**Hand-over after the visit to a machine-hire firm**

The firm hires out welding equipment by the week to fabrication shops. It wants a laser welding cell: a six-axis collaborative arm with a laser head, which welds on a fixture table and on a two-axis positioner, with laser and controls included. Crews are often new to it, units get knocked and dragged, and a cell back at the depot earns nothing. This is a premium product; days on hire matter more than price. Volume is 120 cells a year.

- **Welds:** steel sheet of 1 to 3 mm, beads up to 5 mm wide, the firm's filler wire of 0.8 to 1.6 mm on 15 kg spools.
- **Arm:** 10 kg on an ISO 9409-1-50-4-M6 tool flange, reach of at least 1.2 m, return to a taught point within 0.1 mm, protection IP54.
- **Positioner:** 200 kg of flat work, its centre of mass 50 mm above the face and up to 100 mm off centre, at any tilt up to upright.
- **Table:** at least 1,000 x 850 mm of surface, loaded with 200 kg.
- **Clamps:** both work surfaces take the firm's 28 mm clamps at 100 mm spacing.
- **Transport:** 900 kg in all, nothing over 400 kg in one lift by the lorry's crane, and a doorway of 1.3 m.
- **Supply:** 220 V, 9.1 kW on the main lead. A second ordinary socket is at hand for the arm's controls.
- **Safety:** the hirer provides a laser-tight room with a door switch, which must cut the beam. Where the swinging positioner closes on a hand, ISO 13854 asks for 25 mm.
- **Service:** the hirer changes nozzle and protective glass in five minutes; our fitter changes a failed arm joint on site in half a day.

We are a machine builder with sheet-metal, welding and machining shops. Our mill takes nothing over about 950 x 600 mm, and we have few fitters.

# The design

**Loads that set the sizes**

Three cases govern. The arm is stretched level with 10 kg, centred 70 mm beyond the flange: 10 x 9.81 x 1.44 = 141 N·m at the shoulder, before its own weight. The positioner stands upright with 200 kg. And every unit is lifted, rolled and bumped weekly.

**Three floor units**

One skid would keep everything aligned, but the cell comes to an estimated 800 kg, twice the permitted lift. I split it into a wheeled table with the arm (about 315 kg), a wheeled laser cabinet (165 kg) and a positioner with eyebolts (320 kg).

Slings round table or cabinet could slip, so both have eyes welded on. The table's four stand across its side rails; if only two carry, each takes 315 x 9.81 / 2 = 1,545 N. Legs that lean to a single hook could foul the arm, so they rise straight to a bought spreader frame of about 30 kg, which goes with each cell but isn't in the model yet. The cabinet's two flat eyes rise past its lid, close to its centre of mass, and take a two-leg sling; legs of 2 m lean by only 8°.

The arm stands at the table's rear right corner. From the table's middle, the positioner's centre would be about 1,360 mm away, just beyond the arm's reach; from the corner it is 887 mm. Tipping is no danger: 270 kg x 9.81 x 0.4 m = 1,059 N·m about the rear wheels holds the table down against about 265 N·m from the arm.

**Joints that a fitter can swap**

A joint bolted from inside would have to be taken apart on site. Instead, each joint is a closed module in a T-shaped housing with motor, strain-wave reducer, brake, two encoders and driver board. Modules meet in keyhole couplings: ten hexagon screws stand in one face, a twist seats their heads behind the other's plate, and a spanner tightens them through a gap. At the shoulder, ten M5 at 7 kN and a friction of 0.12 hold 10 x 7 x 0.12 x 65 = 546 N·m, above the 350 N·m peak.

Four module sizes serve six axes. The links are aluminium tubes, 110 x 4 and 80 x 3 mm, bonded and pinned to turned ends. Under 265 N·m the upper tube's end turns by 0.9 mrad, about 0.6 mm at the wrist. That sag repeats, so teaching absorbs it.

**Torque, axis by axis**

J1 turns about the vertical and carries no weight; it shares J2's module. With 10 kg, J2 needs an estimated 265 N·m and has 280 continuous, 350 peak. J3 needs about 118; at 80:1 its reducer would bear only 113, so it is geared 100:1 and has 140 and 204. With the load's centre 70 mm beyond the flange, J5 needs 98 N x 0.164 m = 16 N·m and has 14 and 36. J4 needs about 22 and has 51. J6 has 14, enough for a load 140 mm off its axis. In this cell the head and bracket weigh about 5 kg, and J3 and J5 fall to about 83 and 11 N·m.

The reducer's ring drives, so brake torque is multiplied by the ratio plus one: 4 x 101 = 404 N·m at J1 and J2, 2 x 101 = 202 at J3, 60 at J4 and 30 at J5 and J6. All hold the standing load.

The absolute encoder reads the output with 19 bits, which is 0.016 mm at 1.35 m.

**A swept beam in a narrow nozzle**

A galvanometer mirror turns ±0.5° and the beam ±1°. Behind the 170 mm lens this moves the focus 2.97 mm each way, enough for a 5 mm bead. With a fibre of NA 0.08, the 75 mm collimator gives a 12 mm beam. Its swept edge lies 3.25 mm off centre at the nozzle's tip and 4.93 mm at the top of its thread, so the bores are 9 and 11 mm. The least room is 0.57 mm.

The focus lies 9 mm beyond the copper nozzle, which never touches the work. The wire guide aims at it from 49°, and a 1.6 mm wire passes the lip by 1.1 mm. The protective window sits in a drawer under one screw.

**A positioner that swings past its own pedestals**

Upright, the load asks for 200 x 9.81 x 0.417 = 818 N·m. Octagon and cradle add an estimated 340. The cycloidal tilt reducer gives 1,225 continuous and 3,000 peak. At 161:1 its servo supplies 7.6 N·m at 1,880 rpm, about 1.5 kW before losses, so I take 2 kW. Rotation needs 200 x 9.81 x 0.1 = 196 N·m and has 290, from a 750 W servo at 153:1.

A cradle held at one end would put the whole overhang on the reducer's bearing, so the far end runs in a flanged bearing on a hollow trunnion, which also passes the cradle's leads. The octagon is 600 mm across flats and only 185 deep: a deeper skirt would close the 25 mm gap to the pedestals when upright.

**Bare tops for clamps and current**

Both tops are uncoated S235, so that the work is earthed through them. The table's plate is 12 mm on crossed ribs. A plain 25 mm plate without ribs would add about 80 kg and bring the lift, with the spreader frame, to 315 + 80 + 30 = 425 kg, over the permitted 400. The plate is too large for our mill, so its holes are drilled in a jig. The arm's second dowel therefore sits in a slot, which forgives their distance. The octagon carries a 25 mm top.

**Keeping the laser cool and the beam off**

The cabinet stacks a 52 kg chiller at the bottom, a 1,500 W source above it and the electrics on top. The condenser is sealed to the back's slots and draws only room air: 0.35 m³/s takes away 5 kW at 12 K.

Stop buttons open two contactors in series. The chiller lies ahead of them and runs on. The room's door switch opens both interlock channels of the source without switching mains.

**Making 120 a year**

Each housing size is needed 120 or 240 times a year. That is too few for die-casting tools, and the ribbed, cored shape wastes metal if milled from solid, so they are investment-cast in A356 and bored. The reducer, seal and stator seats come from one chucking. Caps are moulded in PC-ABS. Frames are sawn tube and cut plate; the bed's lands and the tilt reducer's seat are machined after welding. Panels are cut, bent and coated. Motors, reducers, brakes, optics, source, chiller, servos and castors are bought.

**Hoses and leads**

Power and CAN run from board to board through the joints' hollow centres. One 40 mm conduit carries fibre, water, gas and signals outside the arm, with no bend under R120. Its slack serves the table and the positioner, not full turns of every joint.

**Assembly and service**

Modules are built and greased on the bench, then coupled outward from the base; leads are connected and caps fitted last. The cabinet is filled from the front and from above before its lid, console and door go on. The positioner's bed and pedestals are machined as weldments, then bolted together around the cradle. To swap a joint, the fitter opens the caps, disconnects the leads and undoes two couplings.

**Check against the brief**

- **Sheet of 1 to 3 mm:** to be tested. **Bead:** met, 5.9 mm of sweep. **Wire:** met, the drive takes 0.8 to 1.6 mm and the feeder a 15 kg spool.
- **Arm load:** missed for continuous duty at full stretch, where J5 slightly exceeds its rating; within peak. It needs a reducer of the next size before release. Its housing and the wrist's offsets have to be worked out for that, and J2, with only 15 N·m to spare, must be worked out again for the weight. **Flange:** met, four M6 on a 50 mm circle. **Reach:** met, 1,350 mm to the last joint's centre.
- **0.1 mm and IP54:** to be tested.
- **Knocks and dragging:** to be tested. The table's castors bear 4 x 250 kg against 515 loaded; what jolts do to arm and optics isn't shown.
- **Positioner load:** not shown yet. With the load 100 mm off centre, the tilt needs √((818 + 340)² + 196²) = 1,174 N·m at worst; a centre of mass above about 75 mm would exceed its continuous torque. Only 4% is left on estimated weights, so octagon and cradle have to be worked out exactly; above 391 N·m they must be lightened.
- **Table:** the plate measures 1,140 x 958 mm, but the arm's 220 mm base stands in one corner of it and leaves 920 x 958 mm clear. The firm has yet to say whether that will do; if not, the table must be 80 mm longer or 42 mm deeper. Load to be tested: a lone rib would sag 1.4 to 2.4 mm under 2,000 N, and the notches where ribs cross rely on their welds. Without them the long rib would see 2,000 x 1,144 / 4 / 1,250 = 458 MPa there, so these welds must be calculated first.
- **Clamps:** met, though the 12 mm top needs short bolts.
- **Mass:** single lifts met by estimate, 345 kg at most, the table under the spreader frame. The total is open: an estimated 830 kg with that frame leaves 70, and the stronger J5, longer feet and any larger table have to be added in.
- **Doorway:** met, 1,165 mm from table rail to wire spool with the arm parked inside. The conduit and the leads between the units must be uncoupled first, and the positioner needs skates.
- **Supply:** met, 41.5 A x 220 V = 9.1 kW. The arm's control box uses the second socket.
- **Door switch:** met in the circuit, to be proved at each site.
- **Finger gap:** not secured. The drawing gives 25.3 mm at the bed plate and 25.5 at the pedestals, which weld scatter or sag can use up; the tilt axis must go higher and the skirt be shortened. The bed's earth lead lies 150 mm off the middle, where the octagon passes it by about 50 mm; in the middle only about 20 mm would remain.
- **Five-minute and half-day changes:** to be tested. **Cost:** not costed.

Two more trade-offs: the positioner must be anchored in use, while the table only stands on braked castors, so positions need checking after a knock. Whether hirers may drill their floors for eight anchors is still to be asked. If a crew skips the anchors, 520 kg x 9.81 x 0.28 m = 1,428 N·m holds the loaded positioner against 1,174, which leaves little for a sudden stop. It needs longer feet before release, bolted on after milling, because the bed with its welded feet already takes up 560 of the mill's 600 mm; their length has to be worked out. The model doesn't have the changes to J5, feet, tilt axis and skirt yet: it still shows the weaker J5 reducer, the short feet and the tight finger gap. The cabinet's slots have no filter, so the condenser wants cleaning between hires.

design.py (build123d, millimetres) builds the pieces and their assembly, and ends with product, the parts list, where each made piece names the folder of its shop programs. Part 1 of 5:

FILE: design.py
"""Laser welding cobot cell: a six-axis arm with its welding head on a fixture table, a laser cabinet and a two-axis positioner."""

import math
from types import SimpleNamespace as Sizes

from build123d import *


def polar(r, angle):
    return r * math.cos(math.radians(angle)), r * math.sin(math.radians(angle))


def circle_of(d, count, start=0):
    return [polar(d / 2, start + 360 * k / count) for k in range(count)]


def corners_of(wide, deep, x=0, y=0):
    return [(x + i * wide / 2, y + k * deep / 2) for i in (-1, 1) for k in (-1, 1)]


# ---------------------------------------------------------------- standard sizes
PITCH = {2: 0.4, 2.5: 0.45, 3: 0.5, 4: 0.7, 5: 0.8, 6: 1, 8: 1.25, 10: 1.5, 12: 1.75}
TAP_DRILL = {2: 1.6, 2.5: 2.05, 3: 2.5, 4: 3.3, 5: 4.2, 6: 5, 8: 6.8, 10: 8.5, 12: 10.2}
CLEAR = {2: 2.4, 3: 3.4, 4: 4.5, 5: 5.5, 6: 6.6, 8: 9, 10: 11, 12: 13.5}
COUNTERBORE = {3: 6.2, 4: 7.6, 5: 9.5, 6: 11, 8: 14, 10: 17}
CAP_HEAD = {2: (3.8, 1.5), 3: (5.5, 2.5), 4: (7, 3), 5: (8.5, 4), 6: (10, 5), 8: (13, 6), 10: (16, 8), 12: (18, 10)}  # ISO 4762: across, key
BUTTON_HEAD = {3: (5.7, 2), 4: (7.6, 2.5), 5: (9.5, 3), 6: (10.5, 4), 10: (17.5, 6)}  # ISO 7380: across, key
HEX_HEAD = {3: (5.5, 2), 4: (7, 2.8), 5: (8, 3.5)}  # ISO 4017: across flats, high
WASHER = {3: (7, 3.2, 0.5), 4: (9, 4.3, 0.8), 5: (10, 5.3, 1), 12: (24, 13, 2.5)}  # ISO 7089: across, bore, thick
SHOULDER_SCREW = Sizes(m=4, d=5, shoulder=4, thread=5)
CLINCH = {4: (5.4, 7.9), 5: (6.4, 8.7)}  # self-clinching nuts: hole, body
CLINCH_SHANK = 0.9
RIVET_NUT = Sizes(hole={5: 7, 6: 9}, plain=4.5, long=12)
GLAND = {12: Sizes(flats=15, long=18, bore=4.4), 16: Sizes(flats=20, long=22, bore=8.4), 20: Sizes(flats=24, long=25, bore=10.4),
         25: Sizes(flats=30, long=28, bore=13.4), 32: Sizes(flats=38, long=30, bore=17.4), 50: Sizes(flats=60, long=30, bore=41)}
GLAND_NECK, GLAND_NUT = 8, 5
STANDOFF_STUD = {25: 4, 30: 4, 40: 5}  # by the standoff's length; under a driver board the stud ends inside the rear plate, clear of the housing's floor
# Screws in arm, head and positioner are of class 10.9, and are set with medium threadlocker
SLIP = 0.04  # play of a pilot, taken off the spigot
JOURNAL_GRIP, SEAT_PLAY = 0.011, 0.024  # journals are ground to m5, and bearing seats bored to G7
SEAL_GRIP, BUSH_GRIP = 0.2, 0.04  # seals and bushes are sold this much over their seats
DOWEL_GRIP = 0.02  # dowel holes are reamed under on one side, over on the other
DOWEL_SLOT = 1  # a slot for a second dowel is this much longer than wide, and points at the first: it clocks the piece and leaves their distance free
LEAD_IN, LUG, CAST_STOCK, GRIND_STOCK = 0.5, 1, 1, 0.15
EDGE_BREAK = 0.3  # on the cut edges of panels and fixture tops that a hand meets; it is programmed and not drawn
SKIM = 2  # what is milled off a weldment's seats once it is welded

# ---------------------------------------------------------------- arm
SHOULDER_HEIGHT, SHOULDER_OFFSET, UPPER_ARM, ELBOW_OFFSET, FOREARM = 163, 197, 647, 123.5, 600.5
WRIST_OFFSET, WRIST_RISE, TOOL_REACH = 127.8, 102.5, 94
ARM_AT, JOINT_RANGE = (460, 357), 360
# From the straight arm: the elbow folds forward until the wrist nears the shoulder, and back until the forearm's clamp nears the wire drive
ELBOW_RANGE = (-167, 142)
POSE = Sizes(j1=-11, j2=9, j3=141, j4=-105, j5=90, j6=183)

# Keyhole couplings: ten hexagon screws stand in one face, and a twist seats their heads behind the other's plate.
# Hardened captive washers keep the pressure beside the slots to 220 MPa at full preload
K150 = Sizes(d=150, pilot=145, circle=130, m=5, screw=16, recess=5.5, plate=7, gap=6, neck=115, entry=11, twist=9, locate=(4, 8))
K115 = Sizes(d=115, pilot=111, circle=99, m=4, screw=14, recess=4.5, plate=6, gap=5, neck=88, entry=9.5, twist=10, locate=(3, 6))
K85 = Sizes(d=85, pilot=82, circle=72, m=3, screw=10, recess=3.5, plate=4.5, gap=4, neck=62, entry=7.5, twist=11, locate=(2.5, 5))
K75 = Sizes(d=75, pilot=72, circle=62, m=3, screw=10, recess=3.5, plate=4.5, gap=4, neck=53, entry=7.5, twist=12, locate=(2.5, 5))
COUPLING_ANGLES = [a for a in range(0, 360, 30) if a % 180]
BAND_WALL, BAND_GRIP = 1.2, 0.5  # a band is cut 6 % short and stretched on; it is drawn and sawn at the size at which it sits

# What two sizes of joint share: bearings, shaft seals, brake, encoders, wire tube, board and leads
LARGE = Sizes(name="large", bearing="6805", journal=25, race=37, wide=7, inner=28.8, seal=(32, 4), nose_seal=(22, 28, 4), end=24, seat=32, bore=16, m=4,
              brake=(70, 18), brake_circle=60, brake_screw=25, discs={"Motor": 36, "Output": 32}, encoder_seats={"Motor": 22, "Output": 14}, groove=(22.9, 1.3), tube=(15, 1.5), bush=(17, 8), hub=34, hub_neck=20, hub_circle=27,
              board=100, board_flat=42, board_circle=80, notch=(96, 11), standoff=30, post=7, spread=1.5, wire=2.6, pole=5.08, mouth=4)
SMALL = Sizes(name="small", bearing="6802", journal=15, race=24, wide=5, inner=17.9, seal=(21, 3), nose_seal=(12, 18, 3), end=14, seat=20, bore=9, m=3,
              brake=(38, 12), brake_circle=32, brake_screw=16, discs={"Motor": 25, "Output": 20}, encoder_seats={"Motor": 12, "Output": 7}, groove=(13.4, 1.1), tube=(8, 1.5), bush=(10, 6), hub=22, hub_neck=11, hub_circle=17,
              board=66, board_flat=27, board_circle=52, notch=(60, 8), standoff=25, post=5, spread=1, wire=1.6, pole=3.5, mouth=3)

# Joint modules. z runs along the axis from the side branch's centre toward the cap; the strain-wave units have hat-type catalogue sizes
J32 = Sizes(name="32", kit=LARGE, out=K150, branch=K150, d=152, wall=4.5, face=101, side=SHOULDER_OFFSET - 101, rim=62.5, top=100, rib=4,
            seal=(130, 6), unit=142, unit_circle=132, unit_m=5, unit_count=12, unit_screw=45, unit_long=42, case=32, ring=110, ring_circle=100, flex=81,
            adapter=0, web=5, stator=(115, 46), rotor=(74, 28), floor=33, post_circle=130, ratio=100, rated=280, peak=350, speed=178, brake="large")
J25 = Sizes(name="25", kit=LARGE, out=K115, branch=K115, d=117, wall=4, face=69, side=70, rim=48.5, top=82, rib=3,
            seal=(100, 5), unit=110, unit_circle=102, unit_m=4, unit_count=12, unit_screw=35, unit_long=34, case=24, ring=85, ring_circle=77, flex=63,
            adapter=0, web=4, stator=(85, 36), rotor=(52, 24), floor=25, post_circle=96, ratio=100, rated=140, peak=204, speed=178, brake="elbow")
J17 = Sizes(name="17", kit=SMALL, out=K75, branch=K85, d=87, wall=3.5, face=WRIST_OFFSET - 45.5, side=54, rim=36.5, top=64, rib=2.5,
            seal=(62, 4), unit=80, unit_circle=74, unit_m=3, unit_count=12, unit_screw=30, unit_long=26.5, case=20, ring=60, ring_circle=54, flex=43,
            adapter=13, web=3, stator=(60, 36), rotor=(36, 26), floor=17, post_circle=70, ratio=120, rated=51, peak=70, speed=178, brake="small")
J14 = Sizes(name="14", kit=SMALL, out=K75, branch=K75, d=77, wall=3, face=WRIST_RISE - 45.5, side=45.5, rim=33, top=62, rib=2.5,
            seal=(62, 4), unit=70, unit_circle=64, unit_m=3, unit_count=8, unit_screw=25, unit_long=23.5, case=17, ring=50, ring_circle=44, flex=35,
            adapter=0, web=3, stator=(50, 24), rotor=(30, 16), floor=15, post_circle=60, ratio=100, rated=14, peak=36, speed=237, brake="wrist")
RIM_SLANT, RIM_BEAD, CAP_WALL, CAP_RIB, CAP_BOSS, CAP_RECESS = 15, 1, 2, 1.3, 7, 4
GASKET, GASKET_GAP = 3, 2  # closed-cell foam, squeezed by a third, takes up the cast rim's scatter
WAVE_WASHER = Sizes(free=3, fitted=1.6, wide=2.2, t={"large": 0.45, "small": 0.3})  # preloads the rotor's two bearings in any gap from 1.4 to 2.05
REAR_PLATE, STATOR_LEDGE, PILOT_DEPTH, HUB_PLATE, SHAFT_FLAT, NOTCH_RADIUS, BOARD = 5, 2, 3, 2.5, 0.7, 3.5, 1.6
POST_ANGLE, PLATE_SCREW_ANGLE, STANDOFF_ANGLE, BRAKE_LEAD_ANGLE = 60, 90, 40, 200
# Reflective read heads: angle, height, and the reach of the nose. Both noses lie between the discs, over 3 mm or more of a disc's face:
# the motor's looks down on its track and the output's up
READERS = {"Motor": (120, 4, 3.5), "Output": (240, 6, 6)}
READER = Sizes(long=6, wide=14, nose=(6, 1.4), gap=1.2, beside=0.5, screws=[(3, -4.5), (3, 4.5)])
# Optical discs on hubs, each against a shoulder and under a set screw; what run-out is left is mapped when the joint is calibrated
ENCODER = Sizes(tops={"Motor": 4, "Output": 8}, long=3.4, disc=0.8, wall=3, play=0.01, screw=(150, 1.5))
BUSH_PLAY = 0.03
# From the output flange's face. The rotor shaft's nose runs in a lip seal there, so its bore, the brake and the encoders lie outside the grease room
NOSE = Sizes(relief=6.5, tip=7.5, seal=8)
# A spiral retaining ring ahead of the front bearing takes the wave generator's rearward thrust in the large joints: groove's root and width, ring's thickness and wall
THRUST_RING = Sizes(root=24.3, groove=0.7, t=0.5, wall=1.65)
# A dowel in J4's adapter shares the torque with the flange's screws; its seat in the wrists' flange is a blind slot that points at the pilot's centre
ADAPTER_DOWEL = Sizes(d=4, long=12, r=20.5, pressed=6, deep=7)
WAVE_PLAY = 0.025  # of the wave generator's seat, filled with retaining compound
# Carries the heat of a large driver's transistors, from soft pads squeezed by 0.4, through the brake's body into rear plate and housing
HEAT_BRIDGE = Sizes(d=73, bore=34, relief=(38, 2.5), start=8, high=9, groove=(5, 2), pad=(6, 20, 2.25), pads=13.5)
# Sockets on a small driver board; a large one spreads them
SOCKETS = Sizes(side_power=(17, 7), motor=(17, -3.5), side_can=(17, -13.5), tube_power=(0, 15), tube_can=(0, -13))

for j in (J32, J25, J17, J14):  # stations along each module's axis
    j.mouth = -j.face + j.out.plate + j.out.gap
    j.flange = j.out.plate + j.out.gap + j.seal[1] + 1.5 - PILOT_DEPTH
    j.ring_face = -j.face + j.flange + j.adapter
    j.nose = -j.face + NOSE.tip
    j.unit_back = j.ring_face + j.unit_long
    j.wave_face = j.ring_face + 3
    j.front_bearing = j.unit_back + j.kit.seal[1] + 1
    j.stator_back = j.floor - STATOR_LEDGE
    j.rotor_back = j.stator_back - (j.stator[1] - j.rotor[1]) / 2
    j.deck = j.floor + REAR_PLATE
    j.rear_bearing = j.deck - 3 - j.kit.wide
    j.brake_back = j.deck + j.kit.brake[1]
    j.shaft_end = j.brake_back + 4
    j.board = j.deck + j.kit.standoff
    j.room = j.d / 2 - j.wall
    j.channel = j.stator[0] / 2 + 4
    j.side_face = Pos(j.side, 0, 0) * Rot(0, 90, 0)
    j.rim_plane = Plane(Pos(0, 0, j.rim) * Rot(0, -RIM_SLANT, 0))

BASE = Sizes(d=220, flange=20, circle=185, dowel=8, boss=(50, 46), boss_face=106, bore=112, relief=(134, 42), port=24, port_z=25, port_screws=26)
BASE.neck = SHOULDER_HEIGHT - J32.face
BASE_PLUG = Sizes(thread=26, ends=(7, 16), d=36, wall=2, flutes=(16, 3))
UPPER_TUBE, FORE_TUBE, SPIGOT, BOND = (110, 4), (80, 3), 28, 0.3
# A bonding jig sets each link's length and twist by its two coupling faces; the sawn tube floats between the shoulders, with a gap at each that the epoxy fills.
# Two flush pins back up each bond: they are pressed in the tube and potted in the end's wider holes, which take 0.2 of offset between the drill jigs
LINK_PIN, LINK_PIN_ROOM, LINK_GAP = (4, 8), 4.4, 0.5
END_LENGTH = {150: 40, 115: 20, 85: 16}  # from a link's coupling face to its tube
BEND = Sizes(rise=ELBOW_OFFSET - J25.face, reach=66, pivot=(60, 9), big_bore=88, small_bore=62, big_dome=24, small_dome=18)
BEND.big_face, BEND.small_face = Rot(0, 180, 0), Pos(BEND.reach, 0, BEND.rise) * Rot(0, 90, 180)
UPPER_TUBE_LONG = UPPER_ARM - J32.side - J25.side - END_LENGTH[150] - END_LENGTH[115]
FORE_TUBE_LONG = FOREARM - BEND.reach - J17.side - 2 * END_LENGTH[85]
# The tool flange is ISO 9409-1-50-4-M6
TOOL = Sizes(long=TOOL_REACH - J14.face, spigot=(63, 6.5), recess=(31.5, 8), circle=50, dowel=6, room=52, ledge=20, well=36, board=50, board_circle=42, port_z=15.5, spot_face=14, sockets=12,
             thread=(8, 0.5), seam=(7.5, 0.7))

# ---------------------------------------------------------------- welding head: z rises from the nozzle's tip, y points to the wrist
HEAD = Sizes(flange=(187, 248), lean=45, wide=60, front=-30, back=120, low=165, high=270, fibre=86, fold=205, beam=18, lens=(25, 4), seat=28, seat_deep=6,
             pocket=((-18, 102), (187, 223), -16), corner=8.5, cover=5, cover_screws=corners_of(138, 52, 45, 205), barrel_circle=41, barrel_bore=17.5,
             bolts=[(0, 195), (0, 212)], dowels=[(-22, 256), (22, 256)], water=(18, 43, 238), monitor_screws=[(-8, 193), (8, 193)], guide_screws=[(-24, 176), (-8, 176)])
HEAD.on_flange = Plane((0, *HEAD.flange), (0, -1, 1), (0, -1, -1)).location
BRACKET = Sizes(half=34, wide=64, low=182, grip=(34, 31))
CENTRING = Sizes(long=11.8, bore=20)
LENS_BLOCK = Sizes(size=56, low=143, screws=corners_of(34, 34), slot=(26, 148, 155), slot_end=-17, slot_radius=6.5, drawer_screw=(0, 157))
# The fixed mirror's tip-tilt mount, in the mirror's frame; its two adjusters centre the beam in the nozzle, through plugged holes in the cover
MOUNT = Sizes(wide=26, foot=(-11, 7, 4), high=30, dowel=3, dowels=[(-10, 1.5), (10, 1.5)], screws=[(-8.5, -6), (8.5, -6)], adjusters=[(-11, 5), (11, 5)])
COVER_SEAL = Sizes(cord=2, land=3, groove=(2.6, 1.5), galvo=(25.2, 2.6))  # O-rings round the mirror room and round the galvanometer
FOCAL = Sizes(collimator=75, focus=170, camera=120)
STAND_OFF = FOCAL.focus - (HEAD.low - HEAD.seat_deep + HEAD.lens[1] / 2)  # the focus, and so the work, lies 9 beyond the nozzle, which never touches
NOZZLE_TUBE = Sizes(ends=(18, 24), flange=12, bore=16, entry=20)  # the entry, where the swept beam is widest, is as wide as the window's opening
NOZZLE = Sizes(long=38, d=16, tip=10.5, thread=14, pitch=1, stud=16, relief=(12.6, 2), bores=(9, 11))  # both bores pass the beam's whole width at its full sweep
CAMERA = Sizes(tube=30, spigot=(25, 20), travel=4, ring=(38, 12), sensor=30, size=50, high=38)  # it is focused by sliding it on the spigot, its travel each way
CAMERA.seat = HEAD.high - HEAD.lens[1] / 2 + FOCAL.camera - CAMERA.sensor  # the sensor lies in the lens's focus
COLLIMATOR = Sizes(d=32, seat=310, top=344, socket=21, neck=23, bore=15.6, thread=24, pitch=1, tapped=10, pilot=(21, 13, 20))
GALVO = Sizes(d=22, housing=(54, 46, 72), screws=[(0, -26), (0, 26)], grip=20.5, mirror=2, clamp=18, flat=0.5, nose=4.8, lead=18, grommet=15, lid=2, lid_screws=corners_of(32, 58))
MONITOR = Sizes(x=27, z=252, size=(112, 104, 22), screen=(70, 66), plate=3, screws=corners_of(26, 50, 55, 250))
# The guide aims at the focus; the thickest wire, 1.6, passes the nozzle's lip by 1.1
GUIDE = Sizes(slope=49, stick_out=14, long=197, post=86, tube=5, bore=2, sleeve=(12, 50, 110), fitting=(14, 34), socket=18, liner=4, liner_screw=26, plate=8, post_d=20)

# ---------------------------------------------------------------- dress of the arm
CONDUIT = 40
CLAMP = Sizes(wide=18, wall=4, gap=0.4, ear=8, screw=6.5, eye=33, pad=(13, 17), turn=23, upper=(207, 350), fore=228)
DRIVE_BOX = Sizes(plate=6, deep=41.5, sides=(-13, 121), ends=(249, 429), t=1.5, window=(70, 76), pane=2, wire=(22, 20), lead=(74, 20), port=12, screws=corners_of(40, 110, 72, 339))

# ---------------------------------------------------------------- fixture table
TABLE = Sizes(half=617, front=-537, rear=517, high=660, skirt=135, tube=(45, 3), top=12, rib=(12, 50), ribs_x=(-300, 0, 300), ribs_y=(-200, 200), screws_y=(-400, 0, 400),
              grid=(12, 10), pitch=100, hole=28, relief=34, gap=2, ledge=(40, 30), ledges=(500, 400), countersink=13.6, panel=1.5, cheek=40, corner_screw=(605, 146), pad=20,
              earth=(330, 400), work=(330, 320), castors=(550, -455, 433))
TABLE.inside = (TABLE.half - TABLE.tube[0], TABLE.front + TABLE.tube[0], TABLE.rear - TABLE.tube[0])
TABLE_EYE = Sizes(along=(-400, 400), wide=36, high=45, t=10, hole=(25, 20))  # each stands between two rows of clamp holes
RAIL = Sizes(shoulder=-545, nose=(-592, 565), under=501, hook=10.5)
CASTOR = Sizes(high=127, wheel=(75, 32), trail=30, plate=(90, 4), holes=66, pad=(112, 8))
SMALL_CASTOR = Sizes(high=90, wheel=(64, 36), trail=20, plate=(84, 4), holes=64)
SHELF = Sizes(wide=190, long=406, high=272, t=4, lip=22, back=60, screws=corners_of(280, 20, 0, 36), nut_room=RIVET_NUT.hole[6] + 3, right=-25, left=305, middle=110, feet=corners_of(100, 320))
CONTROL_BOX = (156, 394, 314)
BOX_HANDLE = Sizes(wide=16, levels=(24, 34), grip=(122, 3))
PENDANT = Sizes(at=(671, -165, 781), lean=30, size=(292, 235, 30), screen=(256, 195), ear=(186, 48), stop=(157, 82), grip=(111, 42, 150, 54), tray=5,
                boss=(16, 40), sleeve=(14, 118))
PENDANT.place = Pos(PENDANT.at) * Rot(PENDANT.lean, 0, 0)
PENDANT.outlet = Plane((PENDANT.grip[0], -PENDANT.grip[2] / 2, 10 - PENDANT.grip[3]), (0, 0, 1), (1, -1, 0))  # the lead leaves the grip's end on the slant
BOOM = Sizes(pivot=(654, -415, 612), swing=11, reach=170, tail=45, clevis=(50, 100), t=5)
BOOM.place = Pos(BOOM.pivot) * Rot(0, 0, 90 - BOOM.swing)
BOOM.post = (BOOM.place * Pos(BOOM.reach, 0)).position + Vector(0, 1, -1) * TABLE.tube[0] / 2

# ---------------------------------------------------------------- laser cabinet: x from its middle
CABINET = Sizes(x=-1164, half=274, front=-170, rear=554, low=90, eaves=935, high=960, t=2, floor=6, brow=(-190, 812, 890), ridge=2, shelves=(600, 790),
                panel=((-109, 521), (150, 774)), panel_screws=corners_of(594, 594, 205, 462), castors=corners_of(440, 570, 0, 195),
                door=(545, 92, 802, 18), bevel=45, hinge=(279.5, -169), swing=119.7, hinges=(200, 690), latch=(-206, 490), screen=(-120, 91, 210, 134), buttons=(70, 134), stop=199, row=86,
                lid_screws=[(60, 924), (510, 924)], earth=(-255, 400), switch=(-200, 830), lap=18, cheek=(20, 25), lip=22)
# Lid and console have this play on each side, for four bends of 0.25 and four coats of 0.07; their screws' shoulders seat on the nuts, and draw no sheet across it
CABINET.play = 0.7
CABINET.slope = math.degrees(math.atan2(CABINET.high - CABINET.brow[2], CABINET.ridge - CABINET.brow[0]))
CABINET.desk = Plane(Pos(0, CABINET.brow[0], CABINET.brow[2]) * Rot(CABINET.slope, 0, 0))
CABINET.unit_screws = corners_of(300, 560, 0, 195)
CABINET_EYE = Sizes(y=205, wide=50, levels=(800, 1005), t=8, hole=(985, 20))  # beside the centre of mass; the hole lies above the lid
# Glands in the back: place and thread
CABINET.ports = {"conduit": (60, 680, 50), "mains": (-80, 830, 32), "bus": (-110, 935, 16), "feeder": (-75, 935, 16), "table": (-40, 935, 12), "bed": (-10, 935, 12),
                 "signals": (125, 935, 16), "door": (165, 935, 16), "gas": (180, 880, 16), "tilt": (5, 850, 25), "turn": (90, 850, 20)}
# Electrics on the upper shelf: middle and size
ELECTRICS = {"Main breakers": ((-179, 355), (108, 85, 70)), "Contactor": ((-215, 237), (55, 85, 95)), "Contactor 2": ((-215, 119), (55, 85, 95)), "Branch breakers": ((-100, 237), (72, 85, 70)),
             "Weld controller": ((-80, 40), (180, 120, 40)), "Power supply": ((120, 40), (160, 98, 38)), "Safety relay": ((170, 190), (45, 100, 110)), "Servo drive": ((45, 350), (110, 180, 90)),
             "Stepper driver": ((230, 310), (34, 118, 76)), "Galvo driver": ((70, 170), (60, 80, 30)), "Gas valve": ((170, 400), (40, 50, 60)),
             "Door relay": ((232, 165), (45, 100, 110)), "Earth bar": ((-42, 335), (16, 120, 30))}
# The condenser is sealed to the back's 0.076 m2 of slots, so the fan draws only room air, through 0.14 m2 in the side panels: 0.35 m3/s carry 5 kW at 12 K
CONDENSER = Sizes(wide=350, ends=(498, 548), levels=(4, 420), fan=280, seal=(12, 6))
# Four screws through handle plate and back take the main switch's torque; turned off, the knob lies against a lug, and a padlock goes through both
SWITCH = Sizes(block=60, screws=48, tapped=13, square=6, rotor=(14, 12), tooth=(11, 2, 4), neck=9, hole=12, plate=(64, 3), knob=(8, 52, 26), lug=(14, 3, 21), lock=(7, 19, 13))
EARTH_TAB = Sizes(wide=6.3, t=0.8, foot=14, high=10)

# ---------------------------------------------------------------- positioner
POSITIONER = Sizes(at=(1340, 245), yaw=1.5, axis=440, tilt=25, turn=14, base=(900, 450), tube=(60, 4), plate=15, foot=(75, 130), feet=corners_of(780, 450), port=(350, 30),
                   eyes=corners_of(494, 400), eye_shank=20.5, eye_room=16, land=280, earth=(150, 150))  # the earth lead keeps clear of the octagon's lowest point
POSITIONER.deck = 2 * POSITIONER.plate + POSITIONER.tube[0]
PEDESTAL = Sizes(x=365, thick=160, crown=137, half=178, wrap=4, foot=(436, 13), inner=12, drive=15, outer=6, screws=[(x, y) for x in (-60, 0, 60) for y in (-200, 200)],
                 hatch=196, socket=36, sockets=[(-70, -150), (-70, -238)], cover_screws=[(-30, -120), (30, -120), (90, -120)], ties=[(-95, -88), (95, -88)])
PEDESTAL.clamps = PEDESTAL.ties + PEDESTAL.sockets[1:]  # on the mill, three tie screws pass through both walls
PEDESTAL.drop = POSITIONER.axis - (POSITIONER.deck - SKIM) - PEDESTAL.foot[1]
TILT_COVER = Sizes(r=115, low=105, long=130, t=2, flange=26)
# Deck and cheeks are milled as loose plates, then dowelled and screwed together; four M10 keep each joint shut to 5,900 N m, twice the tilt's peak
CRADLE = Sizes(half=247, plate=25, r=110, deck=68, disc=168, land=222, screws=(-97, -72, 72, 97), dowels=(-52, 52), dowel=8)
CRADLE.cheek, CRADLE.edge = CRADLE.plate - SKIM, CRADLE.deck + SKIM
CRADLE.seat = CRADLE.deck + CRADLE.plate - SKIM
DRUM = Sizes(d=330, low=-180, t=2, ring=(5, 24), circle=302, port=25)
# Cycloidal reducers with their servos: z runs from the mounting face toward the output
RV125 = Sizes(name="Tilt", d=221, circle=203, pilot=186, flange=15, out=(160, 40), back=44, out_circle=120, count=12, spigot=62, adapter_circle=162, room=124,
             frame=130, long=216, motor_circle=145, motor_m=8, motor_pilot=110, shaft=22, ratio=161, rated=1225, peak=3000)
RV40 = Sizes(name="Turn", d=190, circle=175, pilot=160, flange=15, out=(120, 41), back=24, out_circle=96, count=8, spigot=0, adapter_circle=140, room=84,
             frame=80, long=150, motor_circle=90, motor_m=6, motor_pilot=70, shaft=19, ratio=153, rated=290, peak=850)
ADAPTER, SERVO_FLANGE, INPUT_GEAR = 24, 10, 36
# The adapter shuts the grease room with an O-ring on its spigot and a lip seal on the input gear; two plugged ports fill and drain it
GREASE = Sizes(spigot=8, cord=2.5, groove=(4, 2), well=10, seal=(47, 7), ports=(67.5, 247.5), port_z=5.5)
SERVO_PLUG = Sizes(thread=23, ends=(6, 22), elbow=38, arm=45)
TRUNNION = Sizes(d=50, bore=30, flange=(150, 15), long=110, bolts=corners_of(111, 111), ears=16)  # for a UCF210 flanged bearing
# The skirt is kept short, so that the upright table passes pedestals and bed by the 25 mm finger gap of ISO 13854
OCTAGON = Sizes(flats=600, deep=185, face=367, top=25, skirt=12, column=(200, 8), foot=(220, 10), hub=(250, 24), spigot=60, rib=(8, 110), payload=200)
CONTACT = Sizes(at=(0, 112), d=12, holder=(22, 34), long=16, floor=10, spring=(11, 1, 22))


# ================================================================ modelling helpers
class R(float):
    """Marks a corner of an outline as rounded; a plain number chamfers it."""


def top(z):
    return Plane.XY.offset(z)


def bottom(z):
    """A face that looks down; its y is the piece's -y."""
    return Plane((0, 0, z), (1, 0, 0), (0, 0, -1))


def outline(points, plane=Plane.XY):
    with BuildSketch(plane) as sketch:
        area = sum(a[0] * b[1] - a[1] * b[0] for a, b in zip(points, [*points[1:], points[0]]))
        Polygon(*[p[:2] for p in points][:: 1 if area > 0 else -1], align=None)
        for x, y, size in (p for p in points if len(p) == 3):
            corner = sketch.vertices().sort_by_distance((x, y, 0))[0]
            (fillet if isinstance(size, R) else chamfer)(corner, float(size))
    return sketch.sketch


def turned(points, mode=Mode.ADD):
    """Revolves (radius, z) points about z."""
    revolve(outline(points, Plane.XZ), Axis.Z, mode=mode)


def rod(d, z0, z1, at=Location(), mode=Mode.ADD):
    with Locations(at * Pos(0, 0, (z0 + z1) / 2)):
        Cylinder(d / 2, abs(z1 - z0), mode=mode)


def ring(d, bore, z0, z1):
    turned([(bore / 2, z0), (d / 2, z0), (d / 2, z1), (bore / 2, z1)])


def block(xs, ys, zs, r=0, mode=Mode.ADD, plane=Plane.XY):
    corners = [(xs[0], ys[0]), (xs[1], ys[0]), (xs[1], ys[1]), (xs[0], ys[1])]
    extrude(outline([(*p, R(r)) if r else p for p in corners], plane.offset(zs[0])), zs[1] - zs[0], dir=plane.z_dir, mode=mode)


def span(size, middle=0):
    return middle - size / 2, middle + size / 2


def hexagon(flats, z0, z1, mode=Mode.ADD):
    extrude(outline(circle_of(flats / math.cos(math.pi / 6), 6), top(z0)), z1 - z0, mode=mode)


def drilled(plane, spots, d, depth):
    with Locations(*[plane.location * Pos(x, y, -depth / 2) for x, y in spots]):
        Cylinder(d / 2, depth, mode=Mode.SUBTRACT)


def tapped(plane, spots, m, depth):
    """Blind threads, drilled three pitches deeper."""
    drilled(plane, spots, m, depth)
    drilled(plane, spots, TAP_DRILL[m], depth + 3 * PITCH[m])


def slotted(plane, spots, long, wide, depth):
    with BuildSketch(plane) as slots:
        with Locations(*spots):
            SlotOverall(long, wide)
    extrude(slots.sketch, -depth, mode=Mode.SUBTRACT)


def hole_and_slot(plane, spots, dowel, depth):
    """Seats for two dowels: the first locates, the second only clocks."""
    (x0, y0), (x1, y1) = spots
    wide = dowel + DOWEL_GRIP
    drilled(plane, spots[:1], wide, depth)
    slotted(Plane(plane.location * Pos(x1, y1) * Rot(0, 0, math.degrees(math.atan2(y1 - y0, x1 - x0)))), [(0, 0)], wide + DOWEL_SLOT, wide, depth)


def folded(points, t, plane, ends):
    """Bent sheet: the metal lies left of the points, and the inner radius is one thickness."""
    line = [Vector(*p) for p in points]
    ways = [(b - a).normalized() for a, b in zip(line, line[1:])]
    near, far = [], []
    for p, a, b in zip(line, [ways[0], *ways], [*ways, ways[-1]]):
        q = p + Vector(-a.Y - b.Y, a.X + b.X) * (t / (1 + a.dot(b)))
        turn = a.cross(b).Z
        radii = [] if abs(turn) < 1e-9 else [R(2 * t), R(t)][:: 1 if turn > 0 else -1]
        near.append((p.X, p.Y, *radii[:1]))
        far.append((q.X, q.Y, *radii[1:]))
    extrude(outline(near + far[::-1], plane.offset(ends[0])), ends[1] - ends[0], dir=plane.z_dir)


def square_tube(size, wall, ends, plane=Plane.XY):
    block(span(size), span(size), ends, 1.5 * wall, plane=plane)
    block(span(size - 2 * wall), span(size - 2 * wall), ends, 0.5 * wall, Mode.SUBTRACT, plane)


def mitred_tube(size, wall, long):
    """Along x, with its long side toward -y."""
    square_tube(size, wall, span(long), Plane.YZ)
    for way in (-1, 1):
        split(bisect_by=Plane((way * (long - size) / 2, 0, 0), z_dir=(way, 1, 0)), keep=Keep.BOTTOM)


def make_ring(d, bore, z0, z1):
    with BuildPart() as part:
        ring(d, bore, z0, z1)
    return part.part


# ================================================================ standard parts
def shank(m, long):
    turned([(0, 0), (m / 2, 0), (m / 2, -long, 0.12 * m), (0, -long)])


def make_screw(m, long):
    across, key = CAP_HEAD[m]
    with BuildPart() as part:
        shank(m, long)
        turned([(0, 0), (across / 2, 0), (across / 2, m, 0.1 * m), (0, m)])
        hexagon(key, 0.45 * m, m, Mode.SUBTRACT)
    return part.part


def button_head(m):
    """A spherical dome from the rim to the flat round the socket."""
    across, key = BUTTON_HEAD[m]
    rim, crown = Vector(across / 2, 0.08 * m), Vector(0.62 * key, 0.55 * m)
    centre = (rim.length ** 2 - crown.length ** 2) / (2 * (rim.Y - crown.Y))
    rod(across, 0, crown.Y)
    with Locations((0, 0, centre)):
        Sphere(math.hypot(rim.X, rim.Y - centre), mode=Mode.INTERSECT)
    hexagon(key, 0.2 * m, crown.Y, Mode.SUBTRACT)


def make_button_screw(m, long):
    with BuildPart() as part:
        button_head(m)
        shank(m, long)
    return part.part


def make_shoulder_screw():
    s = SHOULDER_SCREW
    with BuildPart() as part:
        button_head(s.d)
        rod(s.d, -s.shoulder, 0)
        shank(s.m, s.shoulder + s.thread)
    return part.part


def make_countersunk_screw(m, long):
    with BuildPart() as part:
        turned([(0, 0), (1.12 * m, 0), (m / 2, -0.62 * m), (m / 2, -long, 0.1 * m), (0, -long)])
        hexagon(BUTTON_HEAD[m][1], -0.4 * m, 0, Mode.SUBTRACT)
    return part.part


def make_hexagon_screw(m, long):
    """ISO 10644; the face of its captive washer lies at z = 0."""
    across, _, thick = WASHER[m]
    with BuildPart() as part:
        shank(m, long - thick)
        rod(across, 0, thick)
        hexagon(HEX_HEAD[m][0], thick, thick + HEX_HEAD[m][1])
    return part.part


def make_set_screw(m, long):
    with BuildPart() as part:
        shank(m, long)
        hexagon(m / 2, -0.6 * m, 0, Mode.SUBTRACT)
    return part.part


def make_dowel(d, long):
    with BuildPart() as part:
        turned([(0, 0), (d / 2, 0, LEAD_IN), (d / 2, long, LEAD_IN), (0, long)])
    return part.part


def make_link_pin():
    return make_dowel(*LINK_PIN)


def make_o_ring(bore, cord):
    with BuildPart() as part:
        Torus((bore + cord) / 2, cord / 2)
    return part.part


def make_washer(m):
    d, bore, thick = WASHER[m]
    return make_ring(d, bore, 0, thick)


make_sealing_washer = make_washer


def make_lock_nut():
    """ISO 7040 M8."""
    with BuildPart() as part:
        hexagon(13, 0, 6.8)
        rod(12, 6.8, 9.2)
        drilled(top(9.2), [(0, 0)], 8, 9.2)
    return part.part


def make_clinch_nut(m):
    hole, body = CLINCH[m]
    with BuildPart() as part:
        turned([(m / 2, -CLINCH_SHANK), (hole / 2, -CLINCH_SHANK), (hole / 2, 0), (body / 2, 0), (body / 2, 2), (m / 2, 2)])
    return part.part


def make_rivet_nut(m):
    """Its thin head sinks flush; the bulge that setting raises behind the wall is left out"""
    r, plain, long = RIVET_NUT.hole[m] / 2, RIVET_NUT.plain, RIVET_NUT.long
    with BuildPart() as part:
        turned([(m / 2, -long), (r, -long, LEAD_IN), (r, 0), (CLEAR[m] / 2, 0), (CLEAR[m] / 2, -plain), (m / 2, -plain)])
    return part.part


def make_gland(m):
    g = GLAND[m]
    with BuildPart() as part:
        turned([(0, -GLAND_NECK), (m / 2, -GLAND_NECK, LEAD_IN), (m / 2, 0), (g.flats / 2 - 0.5, 0), (g.flats / 2 - 0.5, g.long, R(4)), (0, g.long)])
        hexagon(g.flats, 0, 4)
        hexagon(g.flats, 8, g.long - 6)
        drilled(top(g.long), [(0, 0)], g.bore, g.long + GLAND_NECK)
    return part.part


def make_gland_nut(m):
    with BuildPart() as part:
        hexagon(GLAND[m].flats + 2, -GLAND_NUT, 0)
        drilled(top(0), [(0, 0)], m, GLAND_NUT)
    return part.part


def post_stud(m):
    return 2 * m + 2


def make_post(m, long, stud=None):
    """Hexagonal spacer, with a stud below and a thread above."""
    with BuildPart() as part:
        shank(m, stud or post_stud(m))
        hexagon(2 * m - 1, 0, long)
        drilled(top(long), [(0, 0)], m, 3 * m)
    return part.part


def make_standoff(m, long):
    return make_post(m, long, STANDOFF_STUD[long])


# ================================================================ arm: couplings
def coupling_spots(k, twist=0):
    return [polar(k.circle / 2, a + twist) for a in COUPLING_ANGLES]


def coupling_socket(k, face):
    """The screw side: a pilot recess, ten threads and the slot for the locating screw."""
    mouth = [(0, 0), (k.pilot / 2, 0), (k.pilot / 2, k.recess - LEAD_IN), (k.pilot / 2 + LEAD_IN, k.recess), (0, k.recess)]
    revolve(outline(mouth, Plane(face * Plane.XZ.location)), Axis.Z.located(face), mode=Mode.SUBTRACT)
    tapped(Plane(face), coupling_spots(k), k.m, k.screw - k.plate + 1.5)
    block((k.pilot / 2 - 1, k.d / 2 + 1), span(k.locate[0] + 0.1), (0.5, k.recess), mode=Mode.SUBTRACT, plane=Plane(face))


def keyhole_profile(k):
    """The keyhole plate and the spanner gap behind it."""
    r = (k.pilot - SLIP) / 2
    return [(r, 0, LEAD_IN), (r, k.plate), (k.neck / 2, k.plate), (k.neck / 2, k.plate + k.gap)]


def keyholes(k):
    with BuildSketch() as slots:
        for a in COUPLING_ANGLES:
            SlotArc(Edge.make_circle(k.circle / 2, start_angle=a, end_angle=a + k.twist), CLEAR[k.m])
    extrude(slots.sketch, k.plate, dir=(0, 0, 1), mode=Mode.SUBTRACT)
    drilled(top(k.plate), coupling_spots(k, k.twist), k.entry, k.plate)
    tapped(Plane.YZ.offset(k.pilot / 2), [(0, k.plate / 2)], *k.locate)


def make_cover_ring(k):
    """Slit, so that it springs open and slides off the spanner gap."""
    with BuildPart() as part:
        ring(k.d, k.pilot + 0.4, k.recess + 0.1, k.plate + k.gap - 0.3)
        block((-k.d, 0), span(1), (0, k.d), mode=Mode.SUBTRACT)
    return part.part


def band_bore(k):
    return k.d - BAND_GRIP


def make_band(k):
    return make_ring(band_bore(k) + 2 * BAND_WALL, band_bore(k), 0, k.plate + k.gap - 0.5)


# ================================================================ arm: joint modules
def rib_pockets(j):
    """The cored pockets between the ribs of a side face; their floor follows the barrel."""
    k, half = j.branch, math.radians(15)
    hub, inner = j.kit.hub / 2 + 2, k.circle / 2 - k.m - j.rib - 0.5
    flank = lambda r, rib: r * math.tan(half) - rib / 2
    sector = lambda r0, r1, rib: outline([(r, way * flank(r, rib), R(1.5)) for r, way in ((r0, -1), (r1, -1), (r1, 1), (r0, 1))])
    long_pocket = sector(hub + j.rib, inner, j.rib)
    short_pocket = sector(inner + j.rib, k.pilot / 2 - j.rib - 0.5, 2.6 * k.m)
    with BuildPart() as pockets:
        with BuildSketch(Plane(j.side_face).offset(k.recess)):
            Circle(hub)
            for a in range(15, 360, 30):
                if abs(a - 180) > 30:
                    add(long_pocket, rotation=a)
        extrude(amount=-j.side)
        with BuildSketch(Plane(j.side_face).offset(k.recess)):
            for a in range(15, 360, 30):
                add(short_pocket, rotation=a)
        extrude(amount=-k.recess - 5 * k.m)  # the narrow ones go only as deep as a ceramic shell can be built
        rod(j.d - 1, -j.d, j.d, Rot(0, 0, 180), Mode.SUBTRACT)
    return pockets.part


def slanted_ring(j, d, bore, low, high):
    """A ring about the axis between two planes parallel to the rim."""
    with BuildPart() as part:
        ring(d, bore, -j.d, 2 * j.d)
        split(bisect_by=j.rim_plane.offset(low), keep=Keep.TOP)
        split(bisect_by=j.rim_plane.offset(high), keep=Keep.BOTTOM)
    return part.part


def crease(j):
    """The shallow arched relief on both flanks, next to the mouth."""
    rise, half = j.d / 7, 0.44 * j.d
    radius = (half**2 + rise**2) / (2 * rise)
    with BuildPart() as part:
        ring(j.d + 2, j.d - 0.8, j.mouth - 2, 0)
        rod(2 * radius, -j.d, j.d, Pos(0, 0, j.mouth + rise - radius) * Rot(90, 0, 0), Mode.INTERSECT)
    return part.part


def plate_seat(j):
    return 2 * j.room - 1


def make_housing(j, stock=0):
    """With stock: the casting before it is machined. The small radii in its cored corners are left out"""
    k, kit = j.branch, j.kit
    seal, unit, stator = j.unit / 2 + 1, j.unit / 2, j.stator[0] / 2
    shoulder, seal_back = j.unit_back + j.web, j.mouth + j.seal[1] + 0.5
    bead, relief, pockets = slanted_ring(j, j.d + 2 * RIM_BEAD, j.d - 2, -2.5, 0), crease(j), rib_pockets(j)
    with BuildPart() as part:
        rod(j.d, j.mouth - CAST_STOCK, j.top, Rot(0, 0, 180))
        rod(k.d, -j.side, k.recess + stock, j.side_face)
        split(bisect_by=j.rim_plane, keep=Keep.BOTTOM)
        add(bead)
        add([relief, pockets], mode=Mode.SUBTRACT)
        rod(2 * j.room, j.floor + CAST_STOCK, j.top, Rot(0, 0, 180), Mode.SUBTRACT)
        way = 6 * kit.wire + 2  # the wire channel from the side face into the cap's room
        block((k.m + j.rib + 0.5 - k.circle / 2, way / 2), span(way), (j.channel - j.side, k.recess), 3, Mode.SUBTRACT, Plane(j.side_face))
        if stock:
            for r, z in ((unit, shoulder - stock), (stator, j.stator_back - stock), (stator - STATOR_LEDGE, j.top)):
                rod(2 * (r - stock), j.mouth - stock, z, mode=Mode.SUBTRACT)
            rod(k.pilot - 2 * stock, stock, k.recess + stock, j.side_face, Mode.SUBTRACT)
        else:
            turned([(0, j.mouth), (seal + LEAD_IN, j.mouth), (seal, j.mouth + LEAD_IN), (seal, seal_back), (unit, seal_back, 0.3), (unit, shoulder),
                    (stator, shoulder, LEAD_IN), (stator, j.stator_back), (stator - STATOR_LEDGE, j.stator_back), (stator - STATOR_LEDGE, j.floor), (0, j.floor)], Mode.SUBTRACT)
            rod(plate_seat(j), j.floor, j.floor + CAST_STOCK, Rot(0, 0, 180), Mode.SUBTRACT)
            coupling_socket(k, j.side_face)
            tapped(bottom(shoulder), unit_spots(j), j.unit_m, j.unit_screw - j.case - j.web + 1.5)
            tapped(top(j.floor), plate_spots(j), kit.m, 2 * kit.m + 1.5)
        saddle = lambda p: abs(math.hypot(p.X, p.Y) - j.d / 2) + abs(math.hypot(p.Y, p.Z) - k.d / 2) < 0.01
        fillet([e for e in part.edges().filter_by(GeomType.BSPLINE) if saddle(e @ 0.4)], 0.03 * j.d)
        split(bisect_by=top(j.mouth - stock))
    return part.part


def unit_spots(j):
    return circle_of(j.unit_circle, j.unit_count, 180 / j.unit_count)


def ring_spots(j):
    return circle_of(j.ring_circle, 8, 0 if j.adapter else 22.5)


def post_spots(j):
    return circle_of(j.post_circle, 3, POST_ANGLE)


def plate_spots(j):
    return post_spots(j) + circle_of(j.post_circle, 3, PLATE_SCREW_ANGLE)


def brake_spots(kit):
    return circle_of(kit.brake_circle, 3, POST_ANGLE)


def board_spots(kit):
    return circle_of(kit.board_circle, 3, STANDOFF_ANGLE)


def hub_spots(kit):
    return circle_of(kit.hub_circle, 4, 45)


def plug_circle(kit):
    """Radius of the plugs for encoders and brake, under the driver board."""
    return kit.brake[0] / 2 + 6


def reader_circle(kit):
    return kit.discs["Motor"] / 2 + READER.beside


def reader_place(kit, which):
    return Rot(0, 0, READERS[which][0]) * Pos(reader_circle(kit), 0, 0)


def cap_dome(j, inset=0, mode=Mode.ADD):
    low, crown = j.rim - j.d / 4, j.top - inset
    turned([(0, low), (j.d / 2 - inset, low), (j.d / 2 - 1.5 - inset, crown, R(round(j.d / 20) - inset)), (0, crown)], mode)


def cap_notches(j, wide, deep, mode):
    with BuildSketch(top(j.top - deep)) as notches:
        with PolarLocations(j.post_circle / 2 + 10, 3, POST_ANGLE):
            SlotCenterToCenter(20, wide)
    extrude(notches.sketch, deep + 1, taper=-1.5, mode=mode)


def cap_skin(j):
    low, bead = j.rim - j.d / 4, j.d / 2 + RIM_BEAD
    with BuildPart() as skin:
        turned([(0, low), (bead + 0.5, low), (bead - 0.5, j.top), (0, j.top)])
        split(bisect_by=j.rim_plane.offset(GASKET_GAP + j.d / 20), keep=Keep.BOTTOM)
        cap_dome(j)
        cap_notches(j, 2 * j.kit.m + 1.5, CAP_RECESS, Mode.SUBTRACT)
    return skin.part


def make_cap(j):
    skin, m = cap_skin(j), j.kit.m
    with BuildPart() as tongues:  # three ribs run on past the rim and find the housing's mouth
        for angle in range(0, 360, 120):
            rib = [(j.room - 1.6, 0), (j.room - 0.4, 0), (j.room - 0.2, j.top), (j.room - 1.7, j.top)]
            extrude(outline(rib, Plane.XZ.rotated((0, 0, angle))), CAP_RIB / 2, both=True)
        split(bisect_by=j.rim_plane.offset(-2), keep=Keep.TOP)
        split(bisect_by=j.rim_plane.offset(GASKET_GAP + 1), keep=Keep.BOTTOM)
    with BuildPart() as part:
        add(skin)
        cap_dome(j, CAP_WALL, Mode.SUBTRACT)
        with BuildSketch(top(j.rim - j.d / 7)):
            with PolarLocations(j.room + 3, 3):
                Rectangle(9.2, CAP_RIB)
        extrude(amount=j.top, taper=-0.55)
        cap_notches(j, 2 * m + 5, CAP_BOSS, Mode.ADD)
        add(skin, mode=Mode.INTERSECT)
        split(bisect_by=j.rim_plane.offset(GASKET_GAP), keep=Keep.TOP)
        add(tongues.part)
        drilled(top(j.top), post_spots(j), CLEAR[m], CAP_BOSS)
    return part.part


def make_cap_gasket(j):
    stretch = 1 / math.cos(math.radians(RIM_SLANT))
    with BuildPart() as part:
        with BuildSketch():
            Ellipse((j.d / 2 + 0.6) * stretch, j.d / 2 + 0.6)
            Ellipse(j.room * stretch, j.room, mode=Mode.SUBTRACT)
        extrude(amount=GASKET)
    return part.part


def flange_screw(j):
    """Length of the screws that hold an output flange, and the flange's thickness under their heads."""
    long = {3: 12, 4: 16, 5: 20}[j.unit_m]
    return long, min(j.flange - j.unit_m - 0.5, long - 1.5 * j.unit_m)

def make_output_flange(j):
    k, kit, back = j.out, j.kit, j.flange + PILOT_DEPTH
    (track, seat, wide), rim = kit.nose_seal, j.flex / 2 - 1
    floor = NOSE.seal + wide
    dish = [(rim, j.flange), (rim, floor)] if floor < j.flange else []
    with BuildPart() as part:
        turned([(kit.hub_neck / 2, 0, 0.3), *keyhole_profile(k), (j.seal[0] / 2, k.plate + k.gap), (j.seal[0] / 2, back, 0.8), (j.ring / 2, back, LEAD_IN),
                (j.ring / 2, j.flange), *dish, (seat / 2, floor, 0.3), (seat / 2, NOSE.seal), (track / 2 + 1, NOSE.seal), (track / 2 + 1, NOSE.relief), (kit.hub_neck / 2, NOSE.relief)])
        keyholes(k)
        drilled(bottom(0), ring_spots(j), CLEAR[j.unit_m], j.flange)
        drilled(bottom(0), ring_spots(j), COUNTERBORE[j.unit_m], j.flange - flange_screw(j)[1])
        tapped(bottom(0), hub_spots(kit), 2, 4.5)
        if j is J14:
            slot = ADAPTER_DOWEL.d + DOWEL_GRIP
            slotted(top(j.flange), [(ADAPTER_DOWEL.r, 0)], slot + DOWEL_SLOT, slot, ADAPTER_DOWEL.deep)
    return part.part


def make_output_adapter():
    """Carries the wrists' common flange on the larger reducer of J4"""
    back, r = J17.adapter + PILOT_DEPTH, J17.ring / 2 + 3
    with BuildPart() as part:
        turned([(17, 0), ((J14.ring - SLIP) / 2, 0, LEAD_IN), ((J14.ring - SLIP) / 2, 4), (r, 4, LEAD_IN), (r, back, LEAD_IN), (J17.ring / 2, back, LEAD_IN),
                (J17.ring / 2, J17.adapter), (17, J17.adapter)])
        drilled(top(J17.adapter), ring_spots(J17), CLEAR[3], J17.adapter)
        drilled(bottom(0), ring_spots(J17), COUNTERBORE[3], 7.5)
        tapped(bottom(0), ring_spots(J14), 3, 6)
        drilled(bottom(0), [(ADAPTER_DOWEL.r, 0)], ADAPTER_DOWEL.d - DOWEL_GRIP, ADAPTER_DOWEL.pressed)
    return part.part


def make_front_plate(j):
    kit, r = j.kit, (j.unit - SLIP) / 2
    seat, land, race = j.front_bearing - j.unit_back, kit.inner / 2 + 0.7, (kit.race + SEAT_PLAY) / 2
    with BuildPart() as part:
        turned([(kit.seal[0] / 2, 0, 0.3), (r, 0, 0.3), (r, j.web, LEAD_IN), (kit.race / 2 + 2.5, j.web), (kit.race / 2 + 2.5, seat + kit.wide, LEAD_IN),
                (race, seat + kit.wide, 0.3), (race, seat), (land, seat), (land, kit.seal[1]), (kit.seal[0] / 2, kit.seal[1])])
        drilled(top(j.web), unit_spots(j), CLEAR[j.unit_m], j.web)
    return part.part


def plate_notch(j):
    """Where the notch for the leads begins, and its width."""
    return j.stator[0] / 2 - 4 * j.kit.wire, 6 * j.kit.wire + 4


def make_rear_plate(j):
    kit, r, pilot = j.kit, j.room - 0.8, j.stator[0] / 2 - STATOR_LEDGE - SLIP / 2
    nose, land, race = j.rear_bearing - j.floor, kit.inner / 2 + 1, (kit.race + SEAT_PLAY) / 2
    hub = [(kit.race / 2 + 2.5, nose), (kit.race / 2 + 2.5, -STATOR_LEDGE)] if nose < -STATOR_LEDGE else []
    (start, wide), seat = plate_notch(j), nose + kit.wide + WAVE_WASHER.fitted
    with BuildPart() as part:
        turned([(race, nose, 0.3), *hub, (pilot, -STATOR_LEDGE, LEAD_IN), (pilot, 0), (r, 0, 0.3), (r, REAR_PLATE, 0.3), (land, REAR_PLATE),
                (land, seat), (race, seat)])
        block((start, j.d), span(wide), (nose, REAR_PLATE), NOTCH_RADIUS, Mode.SUBTRACT)
        drilled(top(REAR_PLATE), plate_spots(j), CLEAR[kit.m], REAR_PLATE)
        drilled(top(REAR_PLATE), brake_spots(kit), kit.m, REAR_PLATE + STATOR_LEDGE)
        drilled(top(REAR_PLATE), board_spots(kit), 3, REAR_PLATE + STATOR_LEDGE)
    return part.part


def encoder_seat(j, which):
    """Diameter of an encoder's seat, and the height of its shoulder."""
    return j.kit.encoder_seats[which] - ENCODER.play, j.brake_back + ENCODER.tops[which] - ENCODER.long


def ground_seats(j):
    """Diameter and ends of the front journal with the seal's track, the rear journal, the nose seal's track, and the seats of wave generator, brake hub, encoder and bush."""
    journal, end, (stub, step) = j.kit.journal + JOURNAL_GRIP, j.kit.end - SLIP, encoder_seat(j, "Motor")
    return ((journal, j.unit_back - 1, j.front_bearing + j.kit.wide), (journal, j.rear_bearing, j.deck + 0.5),
            (j.kit.nose_seal[0], j.nose, j.ring_face), (j.kit.end - WAVE_PLAY, j.ring_face, j.unit_back - 1), (end, j.deck + 0.5, step),
            (stub, step, j.shaft_end), (j.kit.bush[0], j.shaft_end - j.kit.bush[1], j.shaft_end))


def make_rotor_shaft(j, stock=0):
    """With stock: as it is turned, before it is hardened and ground."""
    kit, ((d, _, front), (_, rear, _), (track, tip, _), (wave, nose, _), (hub, _, _), (stub, step, _), (bore, bush, _)) = j.kit, ground_seats(j)
    end, journal, shoulder, seat = hub / 2 + stock, d / 2 + stock, kit.journal / 2 + 1.3, kit.seat / 2 - 0.03
    stub, root, clip = stub / 2 + stock, kit.groove[0] / 2, j.wave_face - kit.groove[1]
    track, wave = track / 2 + stock, wave / 2 + stock
    flank, floor = j.front_bearing - THRUST_RING.groove, THRUST_RING.root / 2
    groove = [(journal, flank), (floor, flank), (floor, j.front_bearing), (journal, j.front_bearing)] if kit is LARGE else []
    with BuildPart() as part:
        turned([(kit.bore / 2, tip), (track, tip, LEAD_IN + stock), (track, nose), (wave, nose, LEAD_IN + stock), (wave, clip), (root, clip), (root, j.wave_face), (wave, j.wave_face),
                (wave, j.unit_back - 1), (journal, j.unit_back - 1, 0.15 + stock), *groove, (journal, front), (shoulder, front), (shoulder, front + 1),
                (seat, front + 1, LEAD_IN), (seat, j.rotor_back), (seat + 1.5, j.rotor_back), (seat + 1.5, rear - 1), (shoulder, rear - 1), (shoulder, rear), (journal, rear),
                (journal, j.deck + 0.5, 0.15 + stock), (end, j.deck + 0.5), (end, step, 0.3 + stock), (stub, step), (stub, j.shaft_end, 0.3 + stock),
                (bore / 2 - stock, j.shaft_end, 0.3 + stock), (bore / 2 - stock, bush), (kit.bore / 2, bush)])
        for ends in ((nose, j.unit_back - 1), (j.deck + 0.5, step)):  # flats for the wave generator and the brake hub
            block((kit.end / 2 - SHAFT_FLAT, end + 1), span(kit.end), ends, mode=Mode.SUBTRACT)
    return part.part


def make_wire_tube(j):
    """The journal for the bush and the encoder's seat are turned in one chucking."""
    (d, wall), (seat, shoulder) = j.kit.tube, encoder_seat(j, "Output")
    start, end, journal, run_out = 1 - j.face - HUB_PLATE, j.board - 1, (d - BUSH_PLAY) / 2, j.shaft_end - j.kit.bush[1] - 2
    with BuildPart() as part:
        turned([(d / 2 - wall, start), (d / 2, start), (d / 2, run_out - 1), (journal, run_out), (journal, shoulder), (seat / 2, shoulder), (seat / 2, end, 0.3), (d / 2 - wall, end)])
    return part.part


def make_tube_hub(kit):
    """Its mouth is rounded for the leads, which turn with it."""
    d, wall = kit.tube
    neck = (kit.hub_neck - SLIP) / 2
    with BuildPart() as part:
        turned([(d / 2 - wall, -HUB_PLATE, R(0.8)), (kit.hub / 2, -HUB_PLATE, 0.3), (kit.hub / 2, 0), (neck, 0), (neck, NOSE.relief, 0.3), (d / 2 + 0.05, NOSE.relief, 0.3),
                (d / 2 + 0.05, 1 - HUB_PLATE), (d / 2 - wall, 1 - HUB_PLATE)])
        drilled(top(0), hub_spots(kit), CLEAR[2], HUB_PLATE)
    return part.part


def make_driver_board(kit):
    circle, wide = kit.notch
    with BuildPart() as part:
        with BuildSketch():
            Circle(kit.board / 2)
            split(bisect_by=Plane.YZ.offset(kit.board_flat), keep=Keep.BOTTOM)
            Circle(kit.tube[0] / 2 + 2, mode=Mode.SUBTRACT)
            with PolarLocations(circle / 2 + 5, 3, POST_ANGLE):
                SlotCenterToCenter(10, wide, mode=Mode.SUBTRACT)
        extrude(amount=BOARD)
        drilled(top(BOARD), board_spots(kit), 3.2, BOARD)
    return part.part


def bridge_screws():
    return brake_spots(LARGE)[::2]


def bridge_middle():
    """The motor's terminal; the transistors lie in a row on each side of its pins."""
    return [v * LARGE.spread for v in SOCKETS.motor]


def make_heat_bridge():
    h, m = HEAT_BRIDGE, LARGE.m
    with BuildPart() as part:
        with BuildSketch() as shape:
            Circle(h.d / 2)
            Circle(h.bore / 2, mode=Mode.SUBTRACT)
            split(bisect_by=Plane.YZ.offset(h.start))
            fillet(shape.vertices().group_by(Axis.X)[0], 2)
        extrude(amount=h.high)
        drilled(bottom(0), [(0, 0)], *h.relief)  # over the motor encoder's disc
        block(span(h.groove[0], bridge_middle()[0]), span(h.d), (h.high - h.groove[1], h.high), mode=Mode.SUBTRACT)
        drilled(top(h.high), bridge_screws(), CLEAR[m], h.high)
        drilled(top(h.high), bridge_screws(), COUNTERBORE[m], m)
    return part.part


def make_gap_pad():
    return make_pane(*HEAT_BRIDGE.pad)


# ---------------------------------------------------------------- bought for the modules
def d_bore(kit, z0, z1):
    with BuildSketch(top(z0)) as bore:
        Circle(kit.end / 2)
        split(bisect_by=Plane.YZ.offset(kit.end / 2 - SHAFT_FLAT + 0.02), keep=Keep.BOTTOM)
    extrude(bore.sketch, z1 - z0, mode=Mode.SUBTRACT)


def make_reducer_case(j):
    """Outer ring of the crossed-roller bearing, with the hat-shaped flexspline."""
    front, flex, inner = j.unit_back - j.case, j.flex / 2, j.ring / 2 + 0.03
    with BuildPart() as part:
        turned([(inner, front), ((j.unit - SLIP) / 2, front), ((j.unit - SLIP) / 2, j.unit_back, LEAD_IN), (flex, j.unit_back), (flex, j.ring_face + 2),
                (flex + 0.8, j.ring_face + 2), (flex + 0.8, j.unit_back - 1), (inner, j.unit_back - 1)])
        drilled(top(j.unit_back), unit_spots(j), CLEAR[j.unit_m], j.case)
    return part.part


def make_reducer_ring(j):
    """The circular spline, in the bearing's inner ring."""
    r, inner = (j.ring - SLIP) / 2, j.flex / 2 + 0.9
    with BuildPart() as part:
        turned([(inner, j.ring_face), (r, j.ring_face, LEAD_IN), (r, j.unit_back - 1.1), (inner, j.unit_back - 1.1)])
        drilled(bottom(j.ring_face), ring_spots(j), j.unit_m, 3 * j.unit_m)
    return part.part


def make_wave_generator(j):
    nose, hub = j.wave_face, j.kit.end / 2 + 3
    with BuildPart() as part:
        turned([(0, nose), (j.flex / 2 - 0.05, nose), (j.flex / 2 - 0.05, nose + j.flex / 6), (hub, nose + j.flex / 6), (hub, j.unit_back - 1), (0, j.unit_back - 1)])
        d_bore(j.kit, nose, j.unit_back)
    return part.part


def make_circlip(kit):
    """DIN 471."""
    root, wide = kit.groove
    with BuildPart() as part:
        ring(root + 5, root, 0.1 - wide, 0)
        block((0, root), span(2), (-wide, 0), mode=Mode.SUBTRACT)
    return part.part


def make_thrust_ring():
    r = THRUST_RING
    with BuildPart() as part:
        ring(r.root + 2 * r.wall, r.root, -r.t, 0)
        block((0, r.root), span(2), (-r.t, 0), mode=Mode.SUBTRACT)
    return part.part


def make_stator(j):
    r, bore, back = j.stator[0] / 2 - 0.03, j.rotor[0] / 2 + 0.6, j.stator_back
    with BuildPart() as part:
        turned([(bore, back - j.stator[1], 2), (r, back - j.stator[1], 2), (r, back, LEAD_IN), (r - STATOR_LEDGE + 0.2, back), (r - STATOR_LEDGE - 1, back - 1), (bore, back - 1, 1)])
    return part.part


def make_rotor(j):
    with BuildPart() as part:
        turned([(j.kit.seat / 2, j.rotor_back - j.rotor[1]), (j.rotor[0] / 2, j.rotor_back - j.rotor[1]), (j.rotor[0] / 2, j.rotor_back), (j.kit.seat / 2, j.rotor_back, LEAD_IN)])
    return part.part


def ball_track(kit, play=0):
    r, middle, half = kit.inner / 2 + play, kit.wide / 2, kit.wide / 5
    return [(r, 0), (r, middle - half), (r + half, middle), (r, middle + half), (r, kit.wide)]


def make_inner_ring(kit):
    with BuildPart() as part:
        turned([(kit.journal / 2, 0, 0.3), *ball_track(kit), (kit.journal / 2, kit.wide, 0.3)])
    return part.part


def make_outer_ring(kit):
    with BuildPart() as part:
        turned([(kit.race / 2, 0, 0.3), *ball_track(kit, 0.04), (kit.race / 2, kit.wide, 0.3)])
    return part.part


def make_wave_washer(kit):
    """Three waves, drawn 0.1 into the ring that they press."""
    w, t = WAVE_WASHER, WAVE_WASHER.t[kit.name]
    r, swing = (kit.race - 0.3 - w.wide) / 2, w.fitted + 0.1 - t
    with BuildPart() as wave:
        for a in range(0, 121, 15):
            with BuildSketch(Plane.XZ.rotated((0, 0, a))):
                with Locations((r, -t / 2 - swing * math.sin(math.radians(1.5 * a)) ** 2)):
                    Rectangle(w.wide, t)
        loft()
    with BuildPart() as part:
        with PolarLocations(0, 3):
            add(wave.part)
    return part.part


def lip_seal(seat, bore, wide):
    d = seat + SEAL_GRIP
    turned([(bore / 2, 0), (d / 2, 0), (d / 2, wide, 0.3), (d / 2 - 1.2, wide), (d / 2 - 1.2, 1.2), (bore / 2 + 0.8, 1.2), (bore / 2 + 0.8, wide - 0.5), (bore / 2, wide - 0.5)])


def make_shaft_seal(kit):
    with BuildPart() as part:
        lip_seal(kit.seal[0], kit.journal, kit.seal[1])
    return part.part


def make_nose_seal(kit):
    track, seat, wide = kit.nose_seal
    with BuildPart() as part:
        lip_seal(seat, track, wide)
    return part.part


def make_output_seal(j):
    with BuildPart() as part:
        lip_seal(j.unit + 2, *j.seal)
    return part.part


def make_tube_bush(kit):
    bore, r = kit.tube[0] / 2, (kit.bush[0] + BUSH_GRIP) / 2
    with BuildPart() as part:
        turned([(bore, 0), (r, 0), (r, -kit.bush[1], 0.3), (bore, -kit.bush[1])])
    return part.part


def reader_spots(kit):
    return [tuple((reader_place(kit, which) * Pos(*p)).position)[:2] for which in READERS for p in READER.screws]
